**Background**

A public broadcaster is refitting its news and virtual-set studios and buys by tender. One operator at a panel is to run several cameras. It needs a remotely driven pan and tilt head for a camera with a large box lens, with its own tripod and castor dolly.

**Goals**

- Carry 50 kg: lens, camera and accessories. The usual lens weighs 22 kg and measures 250 × 250 × 680 mm; the camera weighs 2 kg.
- Pan 170° and tilt 45° each way, from 0.01 to 60° a second.
- Report both angles to 0.001° for the virtual sets.
- Carry a 120 N prompter ahead of the lens, still in balance, and 200 N on a 20 mm accessory bar.
- Lens axis at 1.45 m or lower for seated presenters, and up to 1.6 m for standing ones.
- The camera must not drop when power fails or the stop button is pressed.

**Constraints**

- 150 a year. Cost to make: at most €9,000 without lens and camera.
- At most 45 kg without lens and camera.
- The dolly stays within a 1.35 m circle, castors at any angle. At seated height, with 50 kg aboard, it must not tip at 10°.
- 24 V supply, 72 W in usual use.
- The head also goes on existing mounts: three M10 screws on a 120 mm circle.
- The lens has a rear hook, a 10 mm guide pin and two M6 threads. The camera joins it by a B4 mount and has two 1/4-20 threads below.
- Indoor studio use. The tender scores few different spare parts, and repair with hand tools.
- The maker is a precision equipment builder with sheet metal, welding, machining, electronics and assembly departments. Its suppliers cast, mould, forge, extrude, grind and coat.

**Design reasoning**

## What the camera asks of each axis

The lens needs room below it for a sliding support, so its axis lies 73 mm above the tilt axis. At 45° the full payload pulls with 50 × 9.81 × 0.073 × sin 45° = 25 N·m. The cradle hangs below the axis and takes some of that back.

I estimate 5 kg·m² on either axis, motor included. Reaching 60°/s in half a second takes 5 × 2.1 = 10.5 N·m. Tilt therefore needs 25 N·m held and 36 N·m in a start; pan needs about 11 N·m.

At 0.01°/s, play of 0.02 mm at a 50 mm gear radius costs two seconds of standstill at each reversal. The gear must have no play that a viewer can see.

## Main choices

| Question | Options | Decision |
|---|---|---|
| Holding the payload | One arm; two-sided yoke | Yoke. One arm would carry about 490 N × 0.22 m = 108 N·m across a single bearing, and twist. Two uprights share the weight. |
| Gear | Direct drive; worm; strain wave | Strain wave. Direct drive needs a 25 N·m motor that heats while it stands still. A worm has play at reversal. |
| Pan and tilt drives | Each made to measure; one module twice | One module. Pan is oversized, but one set of gear parts and spares serves both, which helps the cost aim and the tender score. |
| Yoke | Casting; plates and milled blocks | Plates and blocks. At 150 a year a pattern and its machining fixtures have few pieces to pay for them. |

## The drive, used twice

A flat 55 W motor gives 0.25 N·m, and 0.5 N·m at peak. A 2:1 toothed belt and a 100:1 strain-wave set follow. At 70% efficiency the output is 0.25 × 200 × 0.7 = 35 N·m, or 70 N·m at peak.

| Axis | Needed, held / start | Motor gives | Gear set rated |
|---|---|---|---|
| Pan | 0 / 11 N·m | 35 / 70 N·m | 47 N·m |
| Tilt | 25 / 36 N·m | 35 / 70 N·m | 47 N·m |

60°/s is 10 rpm, so the motor turns at 2,000 rpm; it is rated at 2,100.

One preloaded crossed-roller ring, screwed on both races, carries each output. The tilt motor has a 0.6 N·m power-off brake, worth 0.6 × 200 = 120 N·m at the cradle. Pan has no weight to hold, so it has no brake.

Each axis has its own 21-bit ring encoder: 360° / 2,097,152 = 0.00017° a step.

## Yoke and cradle

Two windowed 10 mm frames stand 140 mm apart, with milled housings screwed between them. Half the payload and cradle, about 290 N, acts some 250 mm from the pan axis, and so 154 mm from the first window. That is 22 N·m per frame there. Over 38 mm between the middles of chord and sill it gives 590 N, or 6.5 MPa direct stress in the 9 × 10 mm sill.

A round and a diamond pin in each flank of the housings, hangers and cradle floor line up the two tilt bearings. The undriven bearing floats between wave springs, with 2 mm on each side.

Padded stops meet at 46° of tilt and 170.7° of pan, just past the controller's limits.

## Balancing lens and prompter

A prompter centred 380 mm ahead of the tilt axis pulls 120 N × 0.38 m = 46 N·m. Lens, camera and their support weigh about 280 N, so they must go 163 mm back. Slots give 20 mm each way, and spare rail holes at 36 mm pitch extend this to 164 mm back without a gap.

The prompter's shelf is fixed: drawn out 60 mm, it would hold the tilt to 36° down. On the bare shelf, a base that overhangs it would at 45° pass the yoke's front edge 80 + 188.5 / cos 45° = 347 mm below the tilt axis, and the yoke begins at 333 mm. Four 60 mm pillars therefore carry the prompter. Even at 49°, with the pads of the tilt stop pressed solid, its base passes at 80 × tan 49° + 128.5 / cos 49° = 288 mm. The yoke's edge rises to 291 mm at 230 mm from the middle, so a base up to 460 mm wide clears it. The lens is set back before the prompter goes on: in their middle place the rails stand 4.5 mm above the pillars and reach 36 mm past the rear pair.

The lens hook drops into a V notch, a slot guides its pin, and two M6 screws lock it. The camera bracket has slots, so it comes to the camera without straining the B4 mount.

## A stand that doesn't tip

Castors may trail 40 mm inward. With stems at radius 560 mm, the tipping line is then 560/2 − 40 = 240 mm from the centre. Estimated centre of gravity with 50 kg aboard: (50 × 1283 + 23 × 1050 + 9.5 × 500 + 9.5 × 140) / 92 = 1,026 mm. It tips at 13.2° with the lens level. At 45° of tilt the payload moves out by 52 mm and the common centre by 28 mm, and (240 − 28) / 1,026 leaves 11.7°. Stems at 500 mm would leave about 10° there, with nothing in hand, and a 440 mm radius 8.4°; beyond about 565 mm the brake pedals leave the 1.35 m circle.

Aluminium tubes of 20 mm make the two-stage legs. Each leg ends in a ball that lies in a cup on its dolly arm under a rubber strap, so each leg can be set by itself to level the head, and the tripod lifts off.

## Making 150 a year

| Pieces | Material | Process | What it asks of the shape |
|---|---|---|---|
| Yoke and cradle frames, rails | 6061-T6 | Routed from plate | Flat outlines, rounded inner corners |
| Drive housings, electronics case, lens box | 6061-T6 | Pocketed from plate | Open on one side, corners for the cutter |
| Hubs, gear housings, base | 6061-T6 | Turned, then milled | Bearing seats from one chucking |
| Input shafts | 42CrMo4 | Turned, seat ground | Steps falling from one flange |
| Cable tubes | 6061-T6, hard anodised | Turned | Smooth surface for the seal lip |
| Cheeks, prompter arms, accessory table | 6061-T6 | Laser cut, drilled | Flat |
| Lids, motor plates, shelf, camera bracket | 5052-H32 | Laser cut, some bent | Even thickness, bend radii |
| Leg tubes, dolly arms | 6063-T6 | Sawn | Constant section |
| Crown, leg blocks, arm ends | 6061-T6 | Milled | Reached from few sides |
| Bar's counterweight (not modelled yet) | Mild steel, painted | Sawn, milled and tapped | Plain block, both threads from below |
| Circuit boards | FR4 | Etched, drilled and populated | Screwed on posts |

Bought: motors, gear sets, bearings, encoders, belts, pulleys, slip ring, castors, clamp levers, ball studs, prompter pillars, connectors and the mains adapter.

## Power and leads

Motors at rated load, camera, lens and logic take 9.2 A together, and 14.7 A in a hard start. The adapter therefore gives 10 A, and 16 A for five seconds, although usual use is far lower.

Supply and data cross the pan axis through a slip ring inside the hollow drive. Cradle leads pass through the hollow tilt axis. Video hangs outside in a loop, which is one reason for the pan stop.

The stop button opens the line that feeds the power relay, both motor bridges' gates and the tilt brake, so the brake closes even while a motor feeds current back.

## Assembly and repair

1. Build the dolly, then the legs and crown, and strap the tripod down.
2. Build both gear modules on the bench and fit them in their housings; screw the cradle's two hangers to the tilt hubs.
3. Screw each block to the front yoke frame, the drive and pivot housings on their pins; the rear frame comes last.
4. Thread the leads at mid travel and close the lids.
5. Build the cradle and lens support, and set the head on the crown.
6. Lock the tilt with its plunger, hang the lens, fit the camera and balance.

Boards, belts and motors are reached under screwed lids. The tilt gear comes out toward the cradle, so the cradle must come off first.

## Check against the brief

| Target | Verdict |
|---|---|
| 50 kg payload | Met on torque: 25 N·m held against 35; with the bar loaded 32, to be tested. The strength of lens mount and rails under 50 kg isn't shown and must be worked out |
| Pan ±170° | Met: the stop's pads meet at 170.7° |
| Tilt ±45° | Met: the prompter shelf is fixed where it clears the yoke, and its pillars lift the prompter clear too, if its base is at most 460 mm wide and nothing hangs below it |
| 60°/s | Met: 2,000 rpm of 2,100 |
| 0.01°/s | To be tested |
| Angles to 0.001° | Resolution met, 0.00017°; accuracy to be tested. A tilt ring 0.02 mm off centre at 27 mm radius errs by 0.04°, so both axes of each head are calibrated against a reference encoder, and the controller corrects them by the stored errors. Play in the undriven tilt bearing may not repeat, and 0.5 µm at the ring is already 0.001°, so the test must cover it. The bearing's seat alone leaves 0.02 mm, which a second read head opposite the first must cancel; the pivot housing needs room for it |
| 120 N prompter in balance | Balance met: with the lens 164 mm back, its front is 250 mm ahead of the tilt axis, and a prompter centred up to 380 mm ahead is balanced. The shelf and its pillars under that overhang are to be tested |
| 200 N on the bar | Strength: cheek at about 37 MPa, where 6061-T6 yields at 240; bar joint to be tested. Tilt: missed without a weight in front. The bar is 312 mm behind the axis, and with the lens fully forward 200 × 0.256 − 280 × 0.056 = 36 N·m remain, just over the motor's 35. So a 5 kg counterweight, which isn't in the model yet, must come in the box with the bar, a steel block of 156 × 120 × 34 mm that two M6 screws hold on the shelf between the pillars: 36 − 49 × 0.174 = 27 N·m with the lens level. Bar, counterweight, cradle and support lie below the axis and the lens above it, 20 + 8 + 6 − 17 = 17 N·m, so at 30° down 27 × cos 30° + 17 × sin 30° = 32 N·m remain. That is close to 35: to be tested with the bar loaded |
| Lens at 1.45 m or lower | Met: 1.28 m |
| Lens up to 1.6 m | Met, with the legs drawn out about 280 mm |
| No drop on stop or power loss | Met: brake 120 N·m against 25, or 32 with the bar loaded |
| €9,000 | Not costed: parts and hours must be priced before release. The shared drive, tool-free processes and stock tube serve it |
| 45 kg | 42 kg by estimate, 1 kg of it for the arm ends' reach from 500 to 560 mm, and without the bar's 5 kg counterweight, which is payload: 24 + 20 + 5 = 49 kg of the 50; to be weighed |
| 1.35 m circle | Met: 1.34 m |
| 10° at seated height | To be tested: 13.2° by estimate with the lens level, and 11.7° at full tilt. The loaded bar moves the common centre 36 mm along the lens and 20 × 188 / 91 = 41 mm sideways, 55 mm in all, which leaves 10.2°. The true centre, and how far out on the bar a load may hang, must be worked out first |
| 24 V, 72 W in usual use | 24 V met. 72 W isn't shown: at their ratings camera, lens, brake and logic alone take 3.7 A × 24 V = 89 W. Their usual draw is to be worked out and tested, and the buyer asked whether the 72 W include camera and lens |
| M10 mount, lens and camera interfaces | Met: three M10 threads on a 120 mm circle; V notch, 10.1 mm slot and two 6.6 mm holes for the lens; two 1/4-20 screws for the camera |
| Few spares, hand tools | Met for the drives: one gear module for both axes, held by screws, though motors and encoders differ. Met for the legs as whole spares: all three are alike, and two hinge screws free each one. Their tubes are bonded, so a single tube can't be changed |

At 1.6 m with the full 50 kg the stand tips at about 10.5° with the lens level, and at about 9.3° at full tilt, with the common centre some 1,290 mm up. The brief asks for 10° at seated height only, but a label on the electronics case, beside the spirit level, says that at standing height the dolly is rolled only with the lens level and the bar empty.

Weak spots:

- The 70 N·m motor peak and the 120 N·m of a slipping brake exceed the gear set's 47 N·m rating; its short-time limit must be confirmed with the supplier, or the motor's current capped and a weaker brake fitted.
- Seven slip-ring ways of 2 A carry 14 A, and a hard start draws 14.7 A for a second; the controller must hold it to 14 A.
- The pan stop's pads need a look after a full-speed hit.
- The dolly arms don't fold.
- Noise is untested, and the buyer has yet to be asked for a limit.

design.py (build123d, millimetres) builds the pieces and their assembly, and ends with product, the parts list, where each made piece names the folder of its shop programs. Part 1 of 4:

FILE: design.py
"""Robotic pan and tilt head for a broadcast box lens, on a two-stage tripod and a castor dolly."""

import math
from functools import cache

from build123d import *


# ---------------------------------------------------------------- Axes and heights
PAN_POSE = 35                       # the head's turn from the stand; in the head, x points back and y to the driven upright
CROWN_TOP = 780                     # mounting face
YOKE_Z, YOKE_TOP = 830, 1205
TILT_Z = 1210
PAN_RANGE, TILT_RANGE = 170, 45
FIT = 0.02                          # play of a pilot, taken off the shaft

PITCH = {3: 0.5, 4: 0.7, 5: 0.8, 6: 1.0, 8: 1.25, 10: 1.5, 12: 1.75}
TAP_DRILL = {3: 2.5, 4: 3.3, 5: 4.2, 6: 5.0, 8: 6.8, 10: 8.5, 12: 10.2}
CLEAR = {3: 3.4, 4: 4.5, 5: 5.5, 6: 6.6, 8: 9, 10: 11}
FINE_D, FINE_PITCH = 16, 1.5        # panel sockets, stop button and index plunger, M16 x 1.5


def ring_of(diameter, count, first=0):
    """Evenly spaced points on a bolt circle."""
    turns = [math.radians(first + 360 * k / count) for k in range(count)]
    return [(diameter / 2 * math.cos(a), diameter / 2 * math.sin(a)) for a in turns]


def both(points):
    """Points and their twins on the other side of x = 0."""
    return [(side * x, *rest) for x, *rest in points for side in (1, -1)]


def mirrored(half):
    """A whole outline from its right half."""
    return [*half, *[(-x, *rest) for x, *rest in reversed(half)]]


# ---------------------------------------------------------------- Drive module, the same in pan and tilt
# z runs from the output face to the belt, and the motor lies toward -y
REDUCTION, BIG_TEETH, SMALL_TEETH, BELT_PITCH = 100, 60, 30, 3
MOTOR_RATED, MOTOR_PEAK, EFFICIENCY = 0.25, 0.5, 0.7            # N m at the motor
FLANGE_D, FLANGE_T = 94, 10
PILOT_D, PILOT_H = 40, 4
ROLLER_BORE, ROLLER_OD, ROLLER_W, ROLLER_PATH = 55, 120, 15, 85  # crossed-roller ring RU85
ROLLER_TOP = FLANGE_T + ROLLER_W
HEAD_SINK = 5.5                     # counterbore for an M5 cap screw
FLEX_Z, FLEX_BOSS, FLEX_BORE, FLEX_OD = 26, 3, 24, 63            # strain-wave set, size 25, flat
SPLINE_Z, SPLINE_TOP, SPLINE_OD = 35, 43, 85
WAVE_Z, WAVE_TOP = 36, 42
SHAFT_FLANGE_TOP, SHAFT_BORE, SHAFT_FLAT = 46, 20, 11.5
BALL_Z, BALL_BORE, BALL_OD, BALL_W = 46.5, 25, 37, 7             # two bearings 6805-2RS
BALL_TOP, BALL_SEAT = BALL_Z + 2 * BALL_W, BALL_BORE + 0.01      # the seat is ground to k5
PULLEY_Z, PULLEY_W, PULLEY_BORE = 62.5, 12, 24
PULLEY_TOP, BELT_MID, SHAFT_TOP = PULLEY_Z + PULLEY_W, PULLEY_Z + PULLEY_W / 2, PULLEY_Z + PULLEY_W - 1
BELT_W, BELT_T, MOTOR_Y = 9, 1.2, -110                           # belt 357-3M-9
TUBE_OD, TUBE_ID, TUBE_Z, TUBE_PRESS, HUB_BORE = 18, 15.5, 16, 0.04, 14
SEAL_Z, SEAL_W = 36.5, 3                                         # shaft seal 18 x 24 x 3 in the wave generator; its lip runs on the cable tube
O_RING_D, O_RING_CORD, O_RING_GROOVE = 89, 1.5, 1.2              # between main bearing and gear housing
SLIP_D, SLIP_L, SLIP_ROTOR = 15.4, 37, (10, 4)                   # capsule slip ring in the pan's cable tube
GUARD_D, GUARD_Z, GUARD_T = 62, 74.2, 1.5                        # the cable tube's flange keeps the cables off pulley and belt
HOUSING_Z, HOUSING_OD, HOUSING_PILOT, HOUSING_PLAY, HOUSING_DECK = 22, 140, 116, 0.12, 51
MOTOR_D, MOTOR_L, MOTOR_FACE, MOTOR_BOSS, MOTOR_SHAFT, MOTOR_FLAT = 68, 26, 59, 22, 8, 3.5
BRAKE_D, BRAKE_L = 46, 16
MOTOR_PLATE, MOTOR_PLATE_T, BELT_TAKE_UP = (132, 52), 3, 4
OUTPUT_HOLES, OUTPUT_DOWEL = ring_of(82, 6, 30), ring_of(82, 1, 60)
DOWEL_D, DOWEL_L, DOWEL_DEPTH = 5, 12, 7
INNER_HOLES, OUTER_HOLES = ring_of(65, 8, 22.5), ring_of(105, 8, 22.5)
FLEX_CIRCLE, SPLINE_HOLES, WAVE_HOLES = ring_of(32, 12), ring_of(76, 12), ring_of(31, 4, 45)
FLEX_PINS, FLEX_PIN_PLAY = FLEX_CIRCLE[:1], 0.06                 # the pilot centres; eleven M4 of class 12.9 grip 160 N m against the brake's 120, and a diamond pin backs them up
FLEX_HOLES = [at for at in FLEX_CIRCLE if at not in FLEX_PINS]
HOUSING_HOLES, MOTOR_HOLES = ring_of(128, 6), ring_of(50, 4)
MOTOR_PLATE_HOLES = both([(61, 17), (61, -17)])
READER, READER_PITCH, PAN_READER_Y = (32, 10, 13.5), 24, 66      # encoder read head
IDLER_BORE, IDLER_OD, IDLER_W, IDLER_Z = 30, 55, 13, 32          # bearing 6006
IDLER_FLOAT = 2                                                  # room for a wave spring on each side of it
RETAINER, RETAINER_HOLES = (49, 78), ring_of(68, 3, 90)
TILT_RING_BORE, TILT_RING_OD, TILT_RING_Z, TILT_RING_W = 25, 54, 52, 7

# ---------------------------------------------------------------- Yoke
YOKE_HALF, YOKE_GAP, FRAME_T = 300, 70, 10      # half width; half the room between the frames
POST_Y, SLOT_Y, CORNER = 250, (274, 289), (52, 60)
POST_SLOTS = [(932, 993), (1003, 1070), (1080, 1140), (1150, 1170)]
CHORD_LOW, CHORD_HIGH, CHORD_W, SILL = (78, 877), (POST_Y, 924), 19, 9
RIBS, RIB_W = (90, 135, 190, 240), 12
WINDOW_R, POCKET_R = 4.5, 6.5                   # corners that the cutters leave
TRAY_Z, TRAY_TOP, TRAY_WALL, TRAY_FLOOR, TRAY_SEAT, BOSS_X, LID_T = 30, 82, 3, 2.5, 8, 55, 2
OUTPUT_Z, OUTPUT_Y = YOKE_Z - TRAY_Z, POST_Y - TRAY_Z           # output faces of pan and tilt
PAN_TRAY, TILT_TRAY_END, SEAT_END = (-160, 75), -228, -70
SIDE_BOSS, LEDGE_END, LID_X = (-45, -59), -143, 61
PAN_SIDE_HOLES = [(52, 42), (52, 62), (-52, 42), (-52, 62), (-135, 48)]     # along the tray, height
TILT_SIDE_HOLES = [(-52, 42), (-110, 42), (-218, 42)]
PAN_PINS, TILT_PINS, PIVOT_PINS = [(66, 46), (-78, 46)], [(-70, 42), (-200, 42)], [(-11, 60), (-32, 43)]   # a round and a diamond pin in each flank set the axes
PAN_LID_HOLES = both([(LID_X, 64), (LID_X, -52), (LID_X, -150)])
TILT_LID_HOLES = [*both([(LID_X, -52), (LID_X, -150), (LID_X, -218)]), (0, 65)]
CASE_END, CASE_TOP = 248, 68
CASE_SIDE_HOLES = [(RIBS[0], 46), (RIBS[-1], 46)]
CASE_LID_HOLES = both([(LID_X, 87), (LID_X, 238)])
RESISTOR, RESISTOR_AT, LEDGE_X, LEDGE_Y = (15.8, 20.8, 5), (58.7, 128), 50.5, (116, 148)       # braking resistor, TO-247, on a ledge of the case
LEVEL_D, LEVEL_H, LEVEL_AT = 15, 8, (0, 130)                                  # bull's-eye level on the case's lid
LABEL, LABEL_AT = (90, 50, 0.5), (0, 190)                                # on the case's lid; says when the dolly may be rolled
WAY_X, WAY_D, WAY_Z, LEAD_PITCH, LEAD_Z = (-24.5, 4.5, 33.5), 22, 54, 9, 60   # cable ways that pass the plugs
GROMMET_D, CLIP_Z, FRAME_CLIP, BASE_CLIP_R = 10, 4, (268, 920), 28
PAN_GROMMET, CASE_GROMMETS, TILT_GROMMETS = (40, 44), [(-40, 58), (40, 58)], [(-40, 66), (40, 66)]
COUPLING_D, COUPLING_L = 11, 30                 # parts the cradle's cable, so that the tilt belt comes off
PIVOT_BOTTOM, PIVOT_TOP, PIVOT_FLOOR, PIVOT_ROOM = -38, 66, 49, 50
PIVOT_SIDE_HOLES, PIVOT_GROMMET = [(-31, 58), (-19, 50)], (20, 58)
COVER_R, COVER_T, COVER_HOLES = 65, 3, [(58, 0), (0, 58), (-58, 0)]
TILT_READER_Y = TILT_RING_OD / 2 + 0.5 + READER[1] / 2
WEB_Z, WEB_T, WEB_BAY, WEB_OPEN, STRUT_W = 34, 10, 110, (56, 49), 11
WEB_SIDE_HOLES = [(y, WEB_Z + WEB_T / 2) for y in (-46, -110, -221)]
RUNG_Y, RUNG_Z, RUNG, RUNG_PITCH = -280, 918, (32, 12), 18
LOCK_R, LOCK_PIN, LOCK_TRAVEL, LOCK_NOSE = 57, 8, 12, 14        # tilt lock
QUADRANT_R, GROOVE_R, QUADRANT_Z, HORN_Z, HORN_ANGLES, QUADRANT_SINK = (49, 70), 66, 16, 4, (57, 104), 6.5
QUADRANT_HOLES = both([ring_of(sum(QUADRANT_R), 1, angle - 90)[0] for angle in (80, 96)])
BUFFER_D, BUFFER_H, BUFFER_R, BUFFER_Z = 10, 3, 56, 10          # met at 46 degrees and solid at 49, before a rail reaches the yoke
LOCK_GUARD_T, LOCK_GUARD_HOLES = 3, both([(26, -46), (16, -62)])            # shuts the quadrant's groove against fingers

# ---------------------------------------------------------------- Boards
BOARD_T, POST_D, POST_TOP = 1.6, 7, 38
CONTROLLER, CONTROLLER_Y, CONTROLLER_HOLES = (100, 84), 133, both([(38, 38), (38, -38)])
DRIVER, PAN_DRIVER_Y, TILT_DRIVER_Y, DRIVER_HOLES = (100, 52), 206, -181, both([(38, 21), (38, -21)])
LENS_BOARD, LENS_BOARD_HOLES = (56, 76), both([(16, 24), (16, -24)])
CONTROLLER_PLUGS = {"supply": (-20, -35), "panel": (0, -35), "tilt encoder": (20, -35), "tilt drive": (-22, 35), "cradle": (0, 35), "pan drive": (22, 35),
                    "resistor": (43, 27)}
DRIVER_PLUGS = {"bus": (-20, -20), "encoder": (20, -20), "motor": (-18, 20), "feedback": (10, 20), "brake": (27, 20)}
LENS_PLUGS = {"cradle": (-20, 0), "camera": (20, 0), "lens": (0, 10)}

# ---------------------------------------------------------------- Base
BASE_D, BASE_FLAT, BASE_TOP, BASE_LEDGE, BASE_ROOM = 168, 83, 48, 26, 148
BASE_SEAT = OUTPUT_Z - CROWN_TOP
MOUNT_HOLES = ring_of(120, 3, 90)
SOCKET_Z, SOCKET_ANGLES, CHANNEL_W, CHANNEL_Z = 22, (180, -60), 18, 8
BUTTON_Z, BUTTON_ANGLE, BUTTON_L, BUTTON_TRAVEL = 17, 120, 27, 4            # stop button at the back of the base
CHANNEL_ANGLES, BASE_WALL = (*SOCKET_ANGLES, BUTTON_ANGLE), BASE_FLAT - BASE_ROOM / 2
BASE_POCKETS, BASE_POCKET_D = ring_of(128, 6), 30               # lightening from below
PAN_RING = (116, 146, 2)                        # bore, outside, thickness; centred in a recess of the base
# The pan's end stop: a hardened pin in a boss of the pan housing runs in a rebate of the base and meets a padded lug at 170.7 degrees
PAN_PIN_D, PAN_PIN_L, PAN_PIN_R, PAN_PIN_ANGLE = 8, 30, 77, 235
PAN_PIN_SEAT, PAN_PIN_BOSS = 16, (-35, -55.5)                   # the boss's height and its free corner
REBATE_R, REBATE_Z, PAN_LUG_W, PAN_PAD = 81.5, 35, 7, (6, 12, 5)
PAN_PIN_AT, PAN_LUG_ANGLE = ring_of(2 * PAN_PIN_R, 1, PAN_PIN_ANGLE), PAN_POSE + PAN_PIN_ANGLE - 180

# ---------------------------------------------------------------- Cradle, prompter shelf and lens supporter
HANGER_HALF, HANGER_T, HANGER_END, HANGER_SIDE_HOLES = 48, 12, -116, (-44, -70, -96)
CRADLE_BOTTOM, CRADLE_DECK, CRADLE_TOP, CRADLE_LEG = 1022, 1076, 1185, 17
CRADLE_CORNER, CRADLE_BRACE = 65, 68
CRADLE_FACE = HANGER_HALF + FRAME_T
RAIL_Y, RAIL_W, RAIL_H, RAIL_Z, RAIL_X = 72.5, 15, 30, 1056, (-176, 362)
FLOOR_HALF, FLOOR_T, FLOOR_SIDE_HOLES = 88, 15, (-52, 0, 52)
HANGER_PINS, FLOOR_PINS = [(y, -HANGER_T / 2) for y in (-32, -109)], [(y, FLOOR_T / 2) for y in (-26, 26)]        # round and diamond
BALANCE_TRAVEL, BALANCE_X = 20, (-18, 18)
BALANCE_SPARE = (4, 1)              # spare holes ahead and behind: the carriage goes 164 back, 46 N m against a prompter, and 56 forward
ARM_Y, ARM_Z, ARM_TIP, ARM_KNEE, ARM_SCREW_Z = 100, (998, 1017), -232, -90, (1029, 1043)
SHELF_X, SHELF_TOP, SHELF_DROP, SHELF_T, SHELF_BEND, SHELF_NOSE = (-252, -96), 1021.5, 26, 2, 2, 22
SHELF_HALF = ARM_Y + FRAME_T / 2 + 0.05 + SHELF_T              # the arms are set to the shelf before their screws are tightened
SHELF_SCREW_X, SHELF_SCREW_Z = (-222, -172), 1007
PILLAR_ACROSS, PILLAR_L = 10, 60                # lifts a prompter's base clear of the yoke at full tilt
SHELF_HOLES = [(x, y) for x in (-220, -140) for y in (-88, 0, 88)]          # the outer ones for the pillars, the middle ones for the bar's counterweight
PILLAR_AT = [at for at in SHELF_HOLES if at[1]]
LENS_Z, LENS_HALF, LENS_FRONT, LENS_BACK, HOOD_SEAM, LENS_COLLAR = 1283, 125, -415, 262, -328, 208
# Box-lens mount: the lens hangs by its top hook in a V notch, is centred by its guide pin and locked by two screws below
HOOK_Z, HOOK_HALF, HOOK_FLANK, HOOK_LIP, GUIDE_Z, GUIDE_D, LENS_LIFT = 1388, 24, 30, 10, 1174, 10, 12
LENS_HOLES = both([(85, -85)])
MOUNT_HALF, MOUNT_T, MOUNT_TOP, CHEEK_T = 107, 12, 1402, 8
SOLE_Z, SOLE_END = RAIL_Z + RAIL_H, 350
MOUNT_Z, MOUNT_BACK = SOLE_Z + MOUNT_T, LENS_BACK + MOUNT_T
SOLE_RAIL_X, SOLE_MOUNT_Y, SOLE_SIDE_X, MOUNT_SIDE_Z = (286, 338), (-45, 45), (298, 338), (1125, 1245, 1385)
SOLE_DOWEL_X, MOUNT_DOWEL_Z = 318, 1185                         # two dowels in each cheek take the lens's moment
CAMERA_X, CAMERA_HALF, CAMERA_Z = (290, 532), 55, (1226, 1336)
UNC_D, UNC_PITCH, UNC_L, UNC_DEPTH = 6.35, 1.27, 9.525, 6.5     # camera screw 1/4-20 x 3/8 in; it projects 4.5, as ISO 1222 asks
CAMERA_SCREW_X, CAMERA_SLIDE = (310, 334), 6                    # the camera's slot, each way along the lens
RISER_T, RISER_BEND, RISER_END, RISER_HALF, RISER_BOTTOM = 5, 8, 350, 26, 1175
RISER_SCREWS, RISER_LIFT = both([(16, 1192)]), 4                # the riser's slots, each way in height
TABLE_Z, TABLE_T, TABLE_END, TABLE_WING, TABLE_SCREW_X = 1160, 8, 470, 316, (284, 307)
BOX_X, BOX, BOX_WALL, BOX_SOCKET_Z = 400, (84, 104, 48), 5, 32
BOX_HOLES = both([(37, 47), (37, -47)])
ROD_AT, ROD_D, ROD_L, ROD_CAP = (312, 1110), 20, 146, (26, 7)

# ---------------------------------------------------------------- Tripod, closed to its lowest height; z runs up the leg from its hinge
LEGS, HINGE_R, CROWN_T, SPLAY = (0, 120, 240), 80, 32, 33.5
HINGE_Z = CROWN_TOP - CROWN_T / 2
LUG_HALF, KNUCKLE_R, NOSE, CROWN_FLAT, CROWN_TIP = 46, 12, 14, 63, 87
LEG_TUBE, BOND = 20, 0.25
LEG_WALL = {"Upper tube": 1.5, "Middle tube": 1.5, "Lower tube": 3}     # the lever's stud bears on the lower tube
STOP_D, STOP_Z, STOP_SPIGOT = 23, (-121, -139), 20                      # keeps the lower tube from dropping out
OUTER_X, MIDDLE_X, BLOCK_HALF, SOCKET_DEPTH = 57, 25, 15, 28
EAR_X, HEAD_HALF, HEAD_WEB, HEAD_END, SLEEVE_X, ACCESSORY = 64, 70, (-21, -44), -100, 44, [(61, -40), (61, -60)]
SLIDER_Z, SLIDER_WING, STAGE_HALF, LEVER_BOSS = (-56, -120), 18, 39, 20
JAW_X, JAW_PLAY, BAR_Y, STAGE_STUD, FLAP_TOP = 62, 0.25, (16, 34), 50, -62
KNEE_Z, KNEE_SCREW_X = (-520, -552), 41
ANKLE_END, LEVER_Z = -596, (SLIDER_Z[1] + SLIDER_WING / 2, -576)
FOOT_PIN, FOOT_HALF, FOOT_T, FOOT_END = -676, 30, 28, -660
STUD_BALL, STUD_D, STUD_L = 16, 10, 15                                  # ball stud DIN 71803, 16 x M10; its centre is the foot's pivot
FOOT_TOE_HALF, FOOT_TOE_Z, FOOT_TOE_OUT, PEG_D, PEG_L = 12, (-676, -648), 30, 10, 10      # the toe and its peg take the tie-down
STRAP_Z, STRAP_T = sum(FOOT_TOE_Z) / 2, 3
FOOT_R = HINGE_R - FOOT_PIN * math.sin(math.radians(SPLAY))
FOOT_Z = HINGE_Z + FOOT_PIN * math.cos(math.radians(SPLAY))
TUBES = {"Upper tube": (HEAD_END + SOCKET_DEPTH, KNEE_Z[0] - SOCKET_DEPTH),
         "Middle tube": (SLIDER_Z[1] + SOCKET_DEPTH, KNEE_Z[1] - SOCKET_DEPTH),
         "Lower tube": (STOP_Z[1], ANKLE_END - SOCKET_DEPTH)}
BRIDGE, BRIDGE_AT = (52, 30, 120), (-79, -45)   # network bridge on the right leg, clear of the lever's sweep

# ---------------------------------------------------------------- Dolly
CASTOR_R, CASTOR_TURN, WHEEL_D, WHEEL_W, TRAIL, STEM_D = 560, (0, -30, -4), 100, 32, 40, 12
BEAM_Z, BEAM, BEAM_WALL, BEAM_R = 142, (40, 30), 3, (45, 435)
BEAM_TOP = BEAM_Z + BEAM[1]
HUB_BOLT_R, END_BOLT_R, PLUG_L = (68, 116), (405, 425), 40
SPACER_D = 10                       # the hub bolts clamp through these, not through the hollow arms
END_Z, END_TOP, END_HALF, TOE_T, TOE_R, STRAP_R = 132, 180, 25, 7, 608, 492
CUP_D, CUP_MOUTH, CUP_OD, CUP_RIM = 16.5, 18, 26, 3             # open seat for a foot's ball
DISH_T, DISH_R, DISH_TIP, DISH_BEND, DISH_ANGLE, DISH_RISE = 4, 90, 132, 4, 72, 36
HUB_T, HUB_TIP, HUB_HALF, HUB_WAIST, HUB_BEVEL = 12, 134, 36, 84, 3
ADAPTER, ADAPTER_R, STRAP_AT = (66, 165, 46), 305, 335


# ================================================================ Features that many pieces share
STANDING, HANGING = (Align.CENTER, Align.CENTER, Align.MIN), (Align.CENTER, Align.CENTER, Align.MAX)


def spot(point, out):
    """A place on a face; its z points out of the metal."""
    return Location(Plane(origin=point, z_dir=out))


def above(points, z):
    return [spot((x, y, z), (0, 0, 1)) for x, y in points]


def below(points, z):
    return [spot((x, y, z), (0, 0, -1)) for x, y in points]


def flanks(points, half):
    """Places (y, z) on the two faces x = -half and x = +half."""
    return [spot((side * half, y, z), (side, 0, 0)) for side in (-1, 1) for y, z in points]


def shifted(points, dx=0, dy=0):
    return [(x + dx, y + dy) for x, y in points]


def block(xs, ys, zs, mode=Mode.ADD):
    with Locations((min(xs), min(ys), min(zs))):
        Box(max(xs) - min(xs), max(ys) - min(ys), max(zs) - min(zs), align=Align.MIN, mode=mode)


def boss(places, d, height):
    with Locations(*places):
        Cylinder(d / 2, height, align=STANDING)


def sink(places, d, depth):
    with Locations(*places):
        Cylinder(d / 2, depth, align=HANGING, mode=Mode.SUBTRACT)


def tap(places, d, depth):
    """A blind thread, drilled three pitches deeper."""
    sink(places, d, depth)
    sink(places, TAP_DRILL[d], depth + 3 * PITCH[d])


def drill_point(places, d, depth):
    """A hole that ends in the drill's cone."""
    sink(places, d, depth)
    with Locations(*[at * Pos(0, 0, -depth) for at in places]):
        Cone(0, d / 2, 0.3 * d, align=HANGING, mode=Mode.SUBTRACT)


def dowel_seat(places, d=DOWEL_D, depth=DOWEL_DEPTH):
    """A blind press fit; the reamer stops short of the drill's point."""
    sink(places, d - FIT, depth + 1.5)
    drill_point(places, d - 0.2, depth + 2)


def countersink(places, d, depth):
    """A through hole for an ISO 10642 head."""
    sink(places, CLEAR[d], depth)
    with Locations(*places):
        Cone(d / 2, 1.12 * d, 0.62 * d, align=HANGING, mode=Mode.SUBTRACT)


def outline(points, radius=0):
    """A sketch through corners (x, y) or (x, y, radius)."""
    with BuildSketch() as sketch:
        flat = [p[:2] for p in points]
        turn = sum(a[0] * b[1] - a[1] * b[0] for a, b in zip(flat, flat[1:] + flat[:1]))
        Polygon(*(flat if turn > 0 else flat[::-1]), align=None)
        for x, y, *own in points:
            if r := own[0] if own else radius:
                fillet(sketch.vertices().sort_by_distance((x, y, 0))[0], r)
    return sketch.sketch


def oblong(xs, ys, radius=0):
    return outline([(xs[0], ys[0]), (xs[1], ys[0]), (xs[1], ys[1]), (xs[0], ys[1])], radius)


def arch(radius, bottom):
    """The round-topped outline of the uprights and hangers."""
    with BuildSketch() as sketch:
        with BuildLine():
            Polyline((-radius, 0), (-radius, bottom), (radius, bottom), (radius, 0))
            ThreePointArc((radius, 0), (0, radius), (-radius, 0))
        make_face()
    return sketch.sketch


def layer(sketch, z0, z1, mode=Mode.ADD, plane=Plane.XY):
    """Extrudes a sketch between two heights over a plane."""
    extrude(plane.offset(z0) * sketch, z1 - z0, dir=plane.z_dir, mode=mode)


def chamfered(profile):
    """A turned profile (r, z) or (r, z, chamfer), with its chamfers worked out."""
    points = []
    for k, (r, z, *size) in enumerate(profile):
        for other in (profile[k - 1], profile[(k + 1) % len(profile)]) if size else ():
            step = size[0] / math.dist((r, z), other[:2])
            points.append((r + (other[0] - r) * step, z + (other[1] - z) * step))
        if not size:
            points.append((r, z))
    return points


def turned(profile, mode=Mode.ADD):
    revolve(Plane.XZ * outline(chamfered(profile)), Axis.Z, mode=mode)


def ring(bore, outside, z0, z1):
    turned([(bore / 2, z0), (outside / 2, z0), (outside / 2, z1), (bore / 2, z1)])


def round_over(part, axis, pick):
    """Rounds the knuckle edges that run along an axis."""
    fillet([e for e in part.edges().filter_by(axis) if pick(e.center())], KNUCKLE_R)


# ================================================================ Drive module
OUTPUT_FACE = [(PILOT_D / 2 - FIT / 2, -PILOT_H, 0.5), (PILOT_D / 2 - FIT / 2, 0), (FLANGE_D / 2, 0, 0.5)]
OUTPUT_HUB = [(HUB_BORE / 2, -PILOT_H, 2), *OUTPUT_FACE, (FLANGE_D / 2, FLANGE_T - 1, 0.5), (38, FLANGE_T - 1), (38, FLANGE_T),
              ((ROLLER_BORE - FIT) / 2, FLANGE_T), ((ROLLER_BORE - FIT) / 2, FLEX_Z, 0.5), ((FLEX_BORE - FIT) / 2, FLEX_Z),
              ((FLEX_BORE - FIT) / 2, FLEX_Z + FLEX_BOSS, 0.5), (TUBE_OD / 2, FLEX_Z + FLEX_BOSS, 0.5), (TUBE_OD / 2, TUBE_Z), (HUB_BORE / 2, TUBE_Z)]
GEAR_HOUSING = [(ROLLER_OD / 2, HOUSING_Z, 0.3), (HOUSING_OD / 2, HOUSING_Z, 0.5), (HOUSING_OD / 2, TRAY_Z, 0.5), ((HOUSING_PILOT - HOUSING_PLAY) / 2, TRAY_Z),
                ((HOUSING_PILOT - HOUSING_PLAY) / 2, TRAY_Z + TRAY_SEAT, 0.5), (47, TRAY_Z + TRAY_SEAT), (47, HOUSING_DECK, 1), (23, HOUSING_DECK), (23, BALL_TOP + 1.5, 0.5),
                (17, BALL_TOP + 1.5), (17, BALL_TOP), (BALL_OD / 2 + FIT, BALL_TOP), (BALL_OD / 2 + FIT, BALL_Z, 0.5), (20.5, BALL_Z), (20.5, SPLINE_TOP + 1),
                (33, SPLINE_TOP + 1), (33, SPLINE_TOP), (SPLINE_OD / 2, SPLINE_TOP), (SPLINE_OD / 2, ROLLER_TOP + O_RING_GROOVE, 0.5),
                (O_RING_D / 2 + O_RING_CORD, ROLLER_TOP + O_RING_GROOVE), (O_RING_D / 2 + O_RING_CORD, ROLLER_TOP), (ROLLER_OD / 2, ROLLER_TOP)]
INPUT_SHAFT = [(SHAFT_BORE / 2, SEAL_Z + SEAL_W, 0.3), ((FLEX_BORE - FIT) / 2, SEAL_Z + SEAL_W, 0.3), ((FLEX_BORE - FIT) / 2, WAVE_TOP), (19, WAVE_TOP, 0.3),
               (19, SHAFT_FLANGE_TOP, 0.3), (13.7, SHAFT_FLANGE_TOP), (13.7, BALL_Z), (BALL_SEAT / 2, BALL_Z), (BALL_SEAT / 2, BALL_TOP - 0.5, 0.3),
               ((PULLEY_BORE - FIT) / 2, BALL_TOP - 0.5), ((PULLEY_BORE - FIT) / 2, SHAFT_TOP, 0.5), (SHAFT_BORE / 2, SHAFT_TOP, 0.5)]
CABLE_TUBE = [(TUBE_ID / 2, TUBE_Z), ((TUBE_OD + TUBE_PRESS) / 2, TUBE_Z, 0.5), ((TUBE_OD + TUBE_PRESS) / 2, GUARD_Z), (GUARD_D / 2, GUARD_Z, 0.3),
              (GUARD_D / 2, GUARD_Z + GUARD_T, 0.5), (TUBE_ID / 2, GUARD_Z + GUARD_T, 1)]
IDLER_HUB = [(9, -PILOT_H, 1), *OUTPUT_FACE, (FLANGE_D / 2, FLANGE_T, 0.5), (18, FLANGE_T), (18, IDLER_Z, 0.3), (IDLER_BORE / 2 - FIT, IDLER_Z),
             (IDLER_BORE / 2 - FIT, IDLER_Z + IDLER_W + 1, 0.5), (14, IDLER_Z + IDLER_W + 1), (14, TILT_RING_Z), ((TILT_RING_BORE - 2 * FIT) / 2, TILT_RING_Z),
             ((TILT_RING_BORE - 2 * FIT) / 2, TILT_RING_Z + TILT_RING_W + 1, 0.5), (9, TILT_RING_Z + TILT_RING_W + 1, 0.5)]
PAN_READER_HOLES, TILT_READER_HOLES = both([(READER_PITCH / 2, PAN_READER_Y)]), both([(READER_PITCH / 2, TILT_READER_Y)])


def output_holes(thickness):
    """Six threads and the dowel seat of an output flange."""
    sink(below(OUTPUT_HOLES, 0), 5, thickness)
    sink(below(OUTPUT_DOWEL, 0), DOWEL_D - FIT, thickness)


@cache
def make_output_hub():
    with BuildPart() as hub:
        turned(OUTPUT_HUB)
        output_holes(FLANGE_T)
        sink(below(INNER_HOLES, 0), CLEAR[5], FLANGE_T)
        sink(below(INNER_HOLES, 0), 9.5, HEAD_SINK)
        tap(above(FLEX_HOLES, FLEX_Z), 4, 10.5)
        dowel_seat(above(FLEX_PINS, FLEX_Z))
    return hub.part


@cache
def make_gear_housing():
    with BuildPart() as housing:
        turned(GEAR_HOUSING)
        sink(below(OUTER_HOLES, ROLLER_TOP), 5, TRAY_Z + TRAY_SEAT - ROLLER_TOP)
        sink(below(SPLINE_HOLES, SPLINE_TOP), 3, HOUSING_DECK - SPLINE_TOP)
        sink(below(HOUSING_HOLES, HOUSING_Z), CLEAR[4], TRAY_Z - HOUSING_Z)
        sink(below(PAN_READER_HOLES, HOUSING_Z), 3, TRAY_Z - HOUSING_Z)
        sink(below([(0, PAN_READER_Y - 1)], HOUSING_Z), CLEAR[4], TRAY_Z - HOUSING_Z)     # way for the read head's lead
    return housing.part


@cache
def make_input_shaft():
    with BuildPart() as shaft:
        turned(INPUT_SHAFT)
        sink(below(WAVE_HOLES, WAVE_TOP), 3, SHAFT_FLANGE_TOP - WAVE_TOP)
        block((SHAFT_FLAT, 15), (-8, 8), (PULLEY_Z + 2, SHAFT_TOP), Mode.SUBTRACT)         # flat for the set screw
    return shaft.part


@cache
def make_cable_tube():
    """Pressed into the output hub, and hard anodised for the seal's lip; under the lid it can't work out."""
    with BuildPart() as tube:
        turned(CABLE_TUBE)
    return tube.part


@cache
def make_idler_hub():
    with BuildPart() as hub:
        turned(IDLER_HUB)
        output_holes(FLANGE_T)
    return hub.part


@cache
def make_motor_plate():
    with BuildPart() as plate:
        with BuildSketch():
            RectangleRounded(*MOTOR_PLATE, 4)
            Circle(MOTOR_HOLES[0][0] + 7)
            Circle(MOTOR_BOSS / 2 + 0.2, mode=Mode.SUBTRACT)
            with Locations(*MOTOR_HOLES):
                Circle(CLEAR[4] / 2, mode=Mode.SUBTRACT)
            with Locations(*MOTOR_PLATE_HOLES):
                SlotCenterToCenter(BELT_TAKE_UP, CLEAR[4], rotation=90, mode=Mode.SUBTRACT)
        extrude(amount=MOTOR_PLATE_T)
    return plate.part


# ================================================================ Yoke
TRAY_INNER, TRAY_DECK = YOKE_GAP - TRAY_WALL, TRAY_Z + TRAY_FLOOR
FRAME_HOLES = [*[(y, OUTPUT_Z + z) for y, z in PAN_SIDE_HOLES + CASE_SIDE_HOLES],
               *[(OUTPUT_Y + z, TILT_Z + y) for y, z in TILT_SIDE_HOLES],
               *[(-OUTPUT_Y - z, TILT_Z + y) for y, z in PIVOT_SIDE_HOLES + WEB_SIDE_HOLES],
               (RUNG_Y - RUNG_PITCH / 2, RUNG_Z), (RUNG_Y + RUNG_PITCH / 2, RUNG_Z)]
FRAME_PINS = [*[(y, OUTPUT_Z + z) for y, z in PAN_PINS], *[(OUTPUT_Y + z, TILT_Z + y) for y, z in TILT_PINS], *[(-OUTPUT_Y - z, TILT_Z + y) for y, z in PIVOT_PINS]]
CHORD_SLOPE = (CHORD_HIGH[1] - CHORD_LOW[1]) / (CHORD_HIGH[0] - CHORD_LOW[0])


def under_chord(y):
    """Height of the sloped chord's lower edge."""
    return CHORD_LOW[1] - CHORD_W + (y - CHORD_LOW[0]) * CHORD_SLOPE


@cache
def make_yoke_frame():
    """Drawn flat, x across the yoke and y up from the floor."""
    sill, last = YOKE_Z + SILL, RIBS[-1] + RIB_W / 2
    bays = [(a + RIB_W / 2, b - RIB_W / 2) for a, b in zip(RIBS, RIBS[1:])]
    windows = [*[[(a, sill), (b, sill), (b, under_chord(b)), (a, under_chord(a))] for a, b in bays],
               [(last, YOKE_Z + 13), (SLOT_Y[1], YOKE_Z + CORNER[1] + 3), (SLOT_Y[1], under_chord(last) + 3), (last, under_chord(last))],
               *[[(SLOT_Y[0], a), (SLOT_Y[1], a), (SLOT_Y[1], b), (SLOT_Y[0], b)] for a, b in POST_SLOTS]]
    with BuildPart() as frame:
        layer(outline(mirrored([(YOKE_HALF - CORNER[0], YOKE_Z, 8), (YOKE_HALF, YOKE_Z + CORNER[1], 8), (YOKE_HALF, YOKE_TOP, 3), (SLOT_Y[0] - 4, YOKE_TOP, 3),
                                (POST_Y, YOKE_TOP - 42, 8), (*CHORD_HIGH, 10), (*CHORD_LOW, 30)])), 0, FRAME_T)
        for window in windows:
            for side in (1, -1):
                layer(outline([(side * x, y) for x, y in window], WINDOW_R), 0, FRAME_T, Mode.SUBTRACT)
        sink(above(FRAME_HOLES, FRAME_T), CLEAR[5], FRAME_T)
        sink(above(FRAME_PINS, FRAME_T), DOWEL_D + FIT, FRAME_T)
    return frame.part


def drive_seat(lid_holes, side_holes, pins):
    """What both trays have for a drive module, its motor, the lid and the frames."""
    sink(below([(0, 0)], TRAY_Z), HOUSING_PILOT, TRAY_SEAT)
    sink(below(HOUSING_HOLES, TRAY_Z), 4, TRAY_SEAT)
    tap(above(shifted(MOTOR_PLATE_HOLES, dy=MOTOR_Y), MOTOR_FACE), 4, 9)
    tap(above(lid_holes, TRAY_TOP), 3, 8)
    sink(flanks(side_holes, YOKE_GAP), 5, YOKE_GAP - BOSS_X)
    dowel_seat(flanks(pins, YOKE_GAP))


def board_posts(holes, z0, z1, floor):
    boss(above(holes, z0), POST_D, z1 - z0)
    sink(above(holes, z1), 3, z1 - floor)


def bay(start, end):
    """Corners of the recess between two screw bosses of a tray's wall."""
    return [(BOSS_X, start, 3), (TRAY_INNER, start), (TRAY_INNER, end), (BOSS_X, end, 3)]


@cache
def make_pan_housing():
    near, far = PAN_TRAY[0] + TRAY_WALL, PAN_TRAY[1] - TRAY_WALL
    round_drive = [(BOSS_X, far), *bay(-SIDE_BOSS[0], SIDE_BOSS[0])]
    pin_boss = [(-YOKE_GAP, SIDE_BOSS[0] - 3), (-BOSS_X, SIDE_BOSS[0] - 3), (-BOSS_X, PAN_PIN_BOSS[1], POCKET_R), (*PAN_PIN_BOSS, POCKET_R),
                (PAN_PIN_BOSS[0], SEAT_END - POCKET_R), (-YOKE_GAP, SEAT_END - POCKET_R)]
    with BuildPart() as tray:
        layer(oblong((-YOKE_GAP, YOKE_GAP), PAN_TRAY, 2), TRAY_Z, TRAY_TOP)
        layer(outline(mirrored([*round_drive, (BOSS_X, near)]), POCKET_R), TRAY_Z + TRAY_SEAT, TRAY_TOP, Mode.SUBTRACT)
        layer(outline(pin_boss), TRAY_Z + TRAY_SEAT, TRAY_Z + PAN_PIN_SEAT)
        layer(outline(mirrored([*round_drive, *bay(SIDE_BOSS[1], LEDGE_END), (BOSS_X, near)]), POCKET_R), MOTOR_FACE, TRAY_TOP, Mode.SUBTRACT)
        layer(oblong((-BOSS_X, BOSS_X), (near, SEAT_END), POCKET_R), TRAY_DECK, TRAY_TOP, Mode.SUBTRACT)
        drive_seat(PAN_LID_HOLES, PAN_SIDE_HOLES, PAN_PINS)
        sink([spot((-BOSS_X, *PAN_SIDE_HOLES[2]), (-1, 0, 0))], 5, POCKET_R)        # this thread runs on through the pin boss's corner
        sink(below(PAN_PIN_AT, TRAY_Z), PAN_PIN_D - FIT, PAN_PIN_SEAT)
        sink(below([(0, PAN_READER_Y - 1)], TRAY_Z), CLEAR[4], TRAY_SEAT)
        sink([spot((x, PAN_TRAY[1], WAY_Z), (0, 1, 0)) for x in WAY_X], WAY_D, TRAY_WALL)
        sink([spot((PAN_GROMMET[0], PAN_TRAY[0], PAN_GROMMET[1]), (0, -1, 0))], GROMMET_D, TRAY_WALL)
    return tray.part


@cache
def make_tilt_housing():
    """The closed case in the far upright; its round top follows the near one."""
    end = TILT_TRAY_END + TRAY_WALL
    with BuildSketch() as round_drive:
        add(arch(TRAY_INNER, SIDE_BOSS[0]))
        with Locations((0, YOKE_GAP + 2)):
            Circle(12, mode=Mode.SUBTRACT)                                                 # boss for the top screw
        fillet([v for v in round_drive.vertices() if abs(v.Y) > 1], POCKET_R)
    with BuildPart() as tray:
        layer(arch(YOKE_GAP, TILT_TRAY_END), TRAY_Z, TRAY_TOP)
        layer(round_drive.sketch, TRAY_Z + TRAY_SEAT, TRAY_TOP, Mode.SUBTRACT)
        layer(oblong((-BOSS_X, BOSS_X), (end, 0), POCKET_R), TRAY_Z + TRAY_SEAT, TRAY_TOP, Mode.SUBTRACT)
        layer(outline(mirrored([(BOSS_X, 0), *bay(SIDE_BOSS[1], LEDGE_END), *bay(LEDGE_END - 14, end + 14), (BOSS_X, end)]), POCKET_R), MOTOR_FACE, TRAY_TOP, Mode.SUBTRACT)
        layer(oblong((-BOSS_X, BOSS_X), (end, SEAT_END), POCKET_R), TRAY_DECK, TRAY_TOP, Mode.SUBTRACT)
        drive_seat(TILT_LID_HOLES, TILT_SIDE_HOLES, TILT_PINS)
        board_posts(shifted(DRIVER_HOLES, dy=TILT_DRIVER_Y), TRAY_DECK, POST_TOP, TRAY_Z)
        sink(below([(0, MOTOR_Y)], TRAY_Z), BRAKE_D + BELT_TAKE_UP + 1, TRAY_FLOOR)
        sink([spot((x, TILT_TRAY_END, z), (0, -1, 0)) for x, z in TILT_GROMMETS], GROMMET_D, TRAY_WALL)
    return tray.part


@cache
def make_electronics_case():
    near, far = PAN_TRAY[1] + TRAY_WALL, CASE_END - TRAY_WALL
    rows = CONTROLLER_Y + CONTROLLER_HOLES[0][1], PAN_DRIVER_Y - DRIVER_HOLES[0][1]
    room = mirrored([(BOSS_X, far), *bay(far - 14, near + 19), (BOSS_X, near)])
    ledge = [(TRAY_INNER, LEDGE_Y[1]), (LEDGE_X, LEDGE_Y[1], 3), (LEDGE_X, LEDGE_Y[0], 3), (TRAY_INNER, LEDGE_Y[0])]
    with BuildPart() as case:
        layer(oblong((-YOKE_GAP, YOKE_GAP), (PAN_TRAY[1], CASE_END), 2), TRAY_Z, CASE_TOP)
        layer(outline(room, POCKET_R), POST_TOP, CASE_TOP, Mode.SUBTRACT)
        layer(outline([*room[:3], *ledge, *room[3:]], POCKET_R), TRAY_DECK, POST_TOP, Mode.SUBTRACT)
        sink(above([RESISTOR_AT], POST_TOP), 3, POST_TOP - TRAY_Z)
        with BuildSketch(Plane.XY.offset(TRAY_DECK)):                                      # neighbouring posts are one island
            with Locations(*both([(DRIVER_HOLES[0][0], sum(rows) / 2)])):
                SlotCenterToCenter(rows[1] - rows[0], POST_D, rotation=90)
        extrude(amount=POST_TOP - TRAY_DECK)
        board_posts(shifted(CONTROLLER_HOLES, dy=CONTROLLER_Y) + shifted(DRIVER_HOLES, dy=PAN_DRIVER_Y), TRAY_DECK, POST_TOP, TRAY_Z)
        tap(above(CASE_LID_HOLES, CASE_TOP), 3, 8)
        sink(flanks(CASE_SIDE_HOLES, YOKE_GAP), 5, YOKE_GAP - BOSS_X + POCKET_R)           # right through the pocket's corner
        sink([spot((x, PAN_TRAY[1], WAY_Z), (0, -1, 0)) for x in WAY_X], WAY_D, TRAY_WALL)
        sink([spot((x, CASE_END, z), (0, 1, 0)) for x, z in CASE_GROMMETS], GROMMET_D, TRAY_WALL)
    return case.part


def lid(sketch, holes):
    with BuildPart() as sheet:
        layer(sketch, 0, LID_T)
        sink(above(holes, LID_T), CLEAR[3], LID_T)
    return sheet.part


@cache
def make_pan_lid():
    return lid(oblong((0.5 - YOKE_GAP, YOKE_GAP - 0.5), PAN_TRAY, 2), PAN_LID_HOLES)


@cache
def make_case_lid():
    return lid(oblong((0.5 - YOKE_GAP, YOKE_GAP - 0.5), (PAN_TRAY[1] + 0.5, CASE_END), 2), CASE_LID_HOLES)


@cache
def make_tilt_lid():
    return lid(arch(YOKE_GAP - 0.5, TILT_TRAY_END), TILT_LID_HOLES)


@cache
def make_pivot_housing():
    """Top of the near upright: the floating bearing inside, the tilt encoder under the cover."""
    with BuildSketch() as room:
        Circle(PIVOT_ROOM)
        add(oblong((-YOKE_GAP, YOKE_GAP), (PIVOT_BOTTOM + TRAY_WALL, YOKE_GAP)), mode=Mode.INTERSECT)
        fillet([v for v in room.vertices() if v.Y < -1], POCKET_R)
    with BuildPart() as housing:
        layer(arch(YOKE_GAP, PIVOT_BOTTOM), TRAY_Z, PIVOT_TOP)
        layer(room.sketch, PIVOT_FLOOR, PIVOT_TOP, Mode.SUBTRACT)
        sink(below([(0, 0)], TRAY_Z), IDLER_OD, IDLER_W + 2 * IDLER_FLOAT)
        sink(below([(0, 0)], TRAY_Z), IDLER_OD - 9, PIVOT_FLOOR - TRAY_Z)
        tap(below(QUADRANT_HOLES, TRAY_Z), 6, 12)
        tap(below(RETAINER_HOLES, TRAY_Z), 3, 8)
        tap(above(COVER_HOLES, PIVOT_TOP), 3, 7)
        tap(above(TILT_READER_HOLES, PIVOT_FLOOR), 3, 8)
        tap(flanks(PIVOT_SIDE_HOLES, YOKE_GAP), 5, 12)
        dowel_seat(flanks(PIVOT_PINS, YOKE_GAP))
        sink([spot((PIVOT_GROMMET[0], PIVOT_BOTTOM, PIVOT_GROMMET[1]), (0, -1, 0))], GROMMET_D, TRAY_WALL)
    return housing.part


def sector(start, end, radii=QUADRANT_R):
    """Part of the lock quadrant's ring, between two angles from straight down."""
    inner, outer = ([ring_of(2 * r, 1, angle - 90)[0] for angle in (start, (start + end) / 2, end)] for r in radii)
    with BuildSketch() as sketch:
        with BuildLine():
            ThreePointArc(*outer)
            Line(outer[2], inner[2])
            ThreePointArc(*inner[::-1])
            Line(inner[0], outer[0])
        make_face()
    return sketch.sketch


@cache
def make_lock_quadrant():
    """The lock's body runs in its walled groove, whose padded ends are the tilt's end stops; the floor takes the lock's pin."""
    with BuildSketch() as groove:
        add(sector(-HORN_ANGLES[0], HORN_ANGLES[0], (QUADRANT_R[0] - 5, GROOVE_R)))
        fillet([v for v in groove.vertices() if math.hypot(v.X, v.Y) > LOCK_R], WINDOW_R)
    with BuildPart() as quadrant:
        layer(sector(-HORN_ANGLES[1], HORN_ANGLES[1]), HORN_Z, TRAY_Z)
        layer(groove.sketch, HORN_Z, QUADRANT_Z, Mode.SUBTRACT)
        sink(below([(0, -LOCK_R)], QUADRANT_Z), LOCK_PIN + 0.2, TRAY_Z - QUADRANT_Z)
        sink(below(QUADRANT_HOLES, HORN_Z), CLEAR[6], TRAY_Z - HORN_Z)
        sink(below(QUADRANT_HOLES, HORN_Z), 11, QUADRANT_SINK)
    return quadrant.part


@cache
def make_lock_guard():
    """Turns with the near hanger, 1 mm off the quadrant; being round, it has no edge that shears."""
    with BuildPart() as guard:
        with BuildSketch():
            Circle(QUADRANT_R[1])
            Circle(FLANGE_D / 2 + 0.3, mode=Mode.SUBTRACT)
            with Locations((0, -LOCK_R / 2)):
                SlotCenterToCenter(LOCK_R, FINE_D + 1, rotation=90, mode=Mode.SUBTRACT)
        extrude(amount=LOCK_GUARD_T)
        countersink(above(LOCK_GUARD_HOLES, LOCK_GUARD_T), 3, LOCK_GUARD_T)
    return guard.part


@cache
def make_bearing_retainer():
    with BuildPart() as retainer:
        ring(*RETAINER, 0, LID_T)
        sink(above(RETAINER_HOLES, LID_T), CLEAR[3], LID_T)
    return retainer.part


@cache
def make_pivot_cover():
    with BuildPart() as cover:
        layer(arch(COVER_R, PIVOT_BOTTOM + 1), 0, COVER_T)
        countersink(above(COVER_HOLES, COVER_T), 3, COVER_T)
    return cover.part


@cache
def make_upright_web():
    """Two cross-braced bays; the upper one ends under the pivot housing."""
    (w, h), upper, lower = WEB_OPEN, -WEB_BAY / 2, -1.5 * WEB_BAY
    dx, dy = (STRUT_W / 2 * math.hypot(w, h) / v for v in (h, w))
    windows = [*[[(s * dx, lower), (s * w, lower + h - dy), (s * w, lower - h + dy)] for s in (1, -1)],
               *[[(0, lower + s * dy), (w - dx, lower + s * h), (dx - w, lower + s * h)] for s in (1, -1)],
               *[[(s * 2 * dx, upper - dy), (s * w, upper - dy), (s * w, upper - h + dy)] for s in (1, -1)],
               [(0, upper - 1.5 * dy), (w - 1.5 * dx, upper - h), (1.5 * dx - w, upper - h)]]
    with BuildPart() as web:
        layer(oblong((-YOKE_GAP, YOKE_GAP), (TILT_TRAY_END, PIVOT_BOTTOM - 0.5)), WEB_Z, WEB_Z + WEB_T)
        for window in windows:
            layer(outline(window, WINDOW_R), WEB_Z, WEB_Z + WEB_T, Mode.SUBTRACT)
        tap(flanks(WEB_SIDE_HOLES, YOKE_GAP), 5, 12)
    return web.part


@cache
def make_rung():
    with BuildPart() as rung:
        Box(2 * YOKE_GAP, *RUNG)
        tap(flanks([(-RUNG_PITCH / 2, 0), (RUNG_PITCH / 2, 0)], YOKE_GAP), 5, 12)
    return rung.part


# ================================================================ Base
RING_SEAT_R, RING_SEAT_TOP = PAN_RING[1] / 2 + FIT, BASE_LEDGE + PAN_RING[2]        # turned in one set-up with the pilot
BASE = [(0, 0), (BASE_D / 2, 0, 1), (BASE_D / 2, BASE_TOP, 0.5), (BASE_ROOM / 2, BASE_TOP, 0.5), (BASE_ROOM / 2, RING_SEAT_TOP), (RING_SEAT_R, RING_SEAT_TOP, 0.4),
        (RING_SEAT_R, BASE_LEDGE), (FLANGE_D / 2 + 3, BASE_LEDGE, 0.5), (FLANGE_D / 2 + 3, BASE_SEAT), (PILOT_D / 2, BASE_SEAT, 0.5), (PILOT_D / 2, CHANNEL_Z), (0, CHANNEL_Z)]
PORTS = [Rot(0, 0, a) * Pos(BASE_FLAT, 0, z) * Rot(0, 90, 0) for a, z in zip(CHANNEL_ANGLES, (SOCKET_Z, SOCKET_Z, BUTTON_Z))]

@cache
def make_base():
    with BuildSketch() as rebate:
        Circle(REBATE_R)
        add(oblong((BASE_ROOM / 2 - 5, BASE_D), (-PAN_LUG_W / 2, PAN_LUG_W / 2)), mode=Mode.SUBTRACT)
        fillet([v for v in rebate.vertices() if v.X > PAN_PIN_R], 1.6)
    with BuildPart() as base:
        turned(BASE)
        layer(Rot(0, 0, PAN_LUG_ANGLE) * rebate.sketch, REBATE_Z, BASE_TOP, Mode.SUBTRACT)
        for angle in CHANNEL_ANGLES:
            layer(Rot(0, 0, angle) * oblong((0, BASE_ROOM / 2 - 2), (-CHANNEL_W / 2, CHANNEL_W / 2), POCKET_R), CHANNEL_Z, BASE_TOP, Mode.SUBTRACT)
            layer(Rot(0, 0, angle) * oblong((BASE_FLAT, BASE_D), (-BASE_D / 4, BASE_D / 4)), 0, BASE_TOP, Mode.SUBTRACT)
        sink(PORTS, FINE_D, BASE_WALL + 6)
        sink(below([BASE_POCKETS[k] for k in (0, 1, 4)], 0), BASE_POCKET_D, BASE_LEDGE - 9)
        sink(below(OUTPUT_HOLES, 0), CLEAR[5], BASE_SEAT)
        sink(below(OUTPUT_HOLES, 0), 9.5, BASE_SEAT - 12)
        sink(below(OUTPUT_DOWEL, 0), DOWEL_D + FIT, BASE_SEAT)
        sink(below(MOUNT_HOLES, 0), 10, BASE_LEDGE)
    return base.part


# ================================================================ Cradle
FLOOR_MID = RAIL_Z - FLOOR_T / 2
CRADLE_HOLES = [*both([(OUTPUT_Y - HANGER_T / 2, TILT_Z + y) for y in HANGER_SIDE_HOLES]), *[(y, FLOOR_MID) for y in FLOOR_SIDE_HOLES]]
CRADLE_PINS = [*both([(OUTPUT_Y + z, TILT_Z + y) for y, z in HANGER_PINS]), *[(y, FLOOR_MID) for y, _ in FLOOR_PINS]]
ARM_HOLES = both([(ARM_Y, z) for z in ARM_SCREW_Z])


@cache
def make_hanger():
    with BuildPart() as hanger:
        layer(arch(HANGER_HALF, HANGER_END), -HANGER_T, 0)
        layer(oblong((-28, 28), (HANGER_END + 10, -LOCK_R - 18), 8), -HANGER_T, 0, Mode.SUBTRACT)
        sink(above([(0, 0)], 0), PILOT_D, HANGER_T)
        sink(above(OUTPUT_HOLES, 0), CLEAR[5], HANGER_T)
        sink(above(OUTPUT_DOWEL, 0), DOWEL_D + FIT, HANGER_T)
        sink(above([(0, -LOCK_R)], 0), FINE_D, HANGER_T)
        sink(above(LOCK_GUARD_HOLES, 0), 3, HANGER_T)
        tap(flanks([(y, -HANGER_T / 2) for y in HANGER_SIDE_HOLES], HANGER_HALF), 5, 12)
        dowel_seat(flanks(HANGER_PINS, HANGER_HALF))
    return hanger.part


@cache
def make_cradle_frame():
    """Drawn flat like the yoke's frames; the notch guides the rails."""
    inner, notch = OUTPUT_Y - CRADLE_LEG, RAIL_Y + RAIL_W / 2 + 0.4
    with BuildPart() as frame:
        layer(outline(mirrored([(OUTPUT_Y - CRADLE_CORNER, CRADLE_BOTTOM, 10), (OUTPUT_Y, CRADLE_BOTTOM + CRADLE_CORNER, 10), (OUTPUT_Y, CRADLE_TOP, 3), (inner, CRADLE_TOP, 8),
                                (inner, CRADLE_DECK + CRADLE_BRACE, 20), (inner - CRADLE_BRACE, CRADLE_DECK, 20), (notch, CRADLE_DECK, 1), (notch, RAIL_Z - WINDOW_R, WINDOW_R),
                                (notch - 12, RAIL_Z - WINDOW_R, WINDOW_R), (notch - 12, RAIL_Z)])), 0, FRAME_T)
        for side in (1, -1):
            brace = [(118, 1034), (150, 1034), (205, 1089), (205, 1124), (145, 1064), (118, 1064)]
            layer(outline([(side * x, y) for x, y in brace], POCKET_R), 3, FRAME_T, Mode.SUBTRACT)
        sink(above(CRADLE_HOLES + ARM_HOLES, FRAME_T), CLEAR[5], FRAME_T)
        sink(above(CRADLE_PINS, FRAME_T), DOWEL_D + FIT, FRAME_T)
    return frame.part


@cache
def make_cradle_floor():
    with BuildPart() as floor:
        with BuildSketch():
            Rectangle(2 * HANGER_HALF, 2 * FLOOR_HALF)
            RectangleRounded(56, 108, 10, mode=Mode.SUBTRACT)
            with Locations((0, RAIL_Y), (0, -RAIL_Y)):
                SlotCenterToCenter(BALANCE_X[1] - BALANCE_X[0] + 2 * BALANCE_TRAVEL - 0.6, CLEAR[6], mode=Mode.SUBTRACT)
        extrude(amount=FLOOR_T)
        tap(flanks([(y, FLOOR_T / 2) for y in FLOOR_SIDE_HOLES], HANGER_HALF), 5, 12)
        dowel_seat(flanks(FLOOR_PINS, HANGER_HALF))
    return floor.part


@cache
def make_rail():
    pitch = BALANCE_X[1] - BALANCE_X[0]
    with BuildPart() as rail:
        layer(oblong(RAIL_X, (0, RAIL_H), 10), -RAIL_W / 2, RAIL_W / 2, plane=Plane.XZ)
        tap(below([(BALANCE_X[0] + k * pitch, 0) for k in range(-BALANCE_SPARE[0], 2 + BALANCE_SPARE[1])], 0), 6, 16)
        tap(above([(x, 0) for x in SOLE_RAIL_X], RAIL_H), 6, 16)
    return rail.part


@cache
def make_prompter_arm():
    """Drawn flat, x along the lens and y up from the floor."""
    with BuildPart() as arm:
        layer(outline([(-CRADLE_FACE, CRADLE_DECK + 2), (-CRADLE_FACE - 3, CRADLE_DECK + 2), (ARM_KNEE, ARM_Z[1], 8), (ARM_TIP, ARM_Z[1], 3), (ARM_TIP, ARM_Z[0], 8),
                       (ARM_KNEE + 18, ARM_Z[0], 8), (-CRADLE_FACE, CRADLE_BOTTOM)]), -FRAME_T / 2, FRAME_T / 2)
        sink(above([(x, SHELF_SCREW_Z) for x in SHELF_SCREW_X], FRAME_T / 2), 5, FRAME_T)
        tap([spot((-CRADLE_FACE, z, 0), (1, 0, 0)) for z in ARM_SCREW_Z], 5, 12)
    return arm.part


@cache
def make_prompter_shelf():
    """A bent channel, its top face at z = 0."""
    inner, root = SHELF_HALF - SHELF_T, -SHELF_BEND - SHELF_T
    section = [(inner, -SHELF_T, SHELF_BEND), (inner, -SHELF_DROP), (SHELF_HALF, -SHELF_DROP), (SHELF_HALF, 0, SHELF_BEND + SHELF_T)]
    with BuildPart() as shelf:
        layer(outline(mirrored(section)), *SHELF_X, plane=Plane.YZ)
        nose = [(SHELF_X[0], root - 2), (SHELF_X[0] + SHELF_NOSE, -SHELF_DROP), (SHELF_X[0], -SHELF_DROP)]
        layer(outline(nose), -SHELF_HALF, SHELF_HALF, Mode.SUBTRACT, Plane.XZ)
        with BuildSketch(Plane.XZ):
            with Locations(*[(x, SHELF_SCREW_Z - SHELF_TOP) for x in SHELF_SCREW_X]):
                Circle(CLEAR[5] / 2)
        extrude(amount=SHELF_HALF, both=True, mode=Mode.SUBTRACT)
        sink(above(SHELF_HOLES, 0), CLEAR[6], SHELF_T)
    return shelf.part


# ================================================================ Lens supporter
MOUNT_MID, SOLE_MID = LENS_BACK + MOUNT_T / 2, SOLE_Z + MOUNT_T / 2
CHEEK_HOLES = [*[(MOUNT_MID, z) for z in MOUNT_SIDE_Z], *[(x, SOLE_MID) for x in SOLE_SIDE_X]]
CHEEK_DOWELS = [(SOLE_DOWEL_X, SOLE_MID), (MOUNT_MID, MOUNT_DOWEL_Z)]
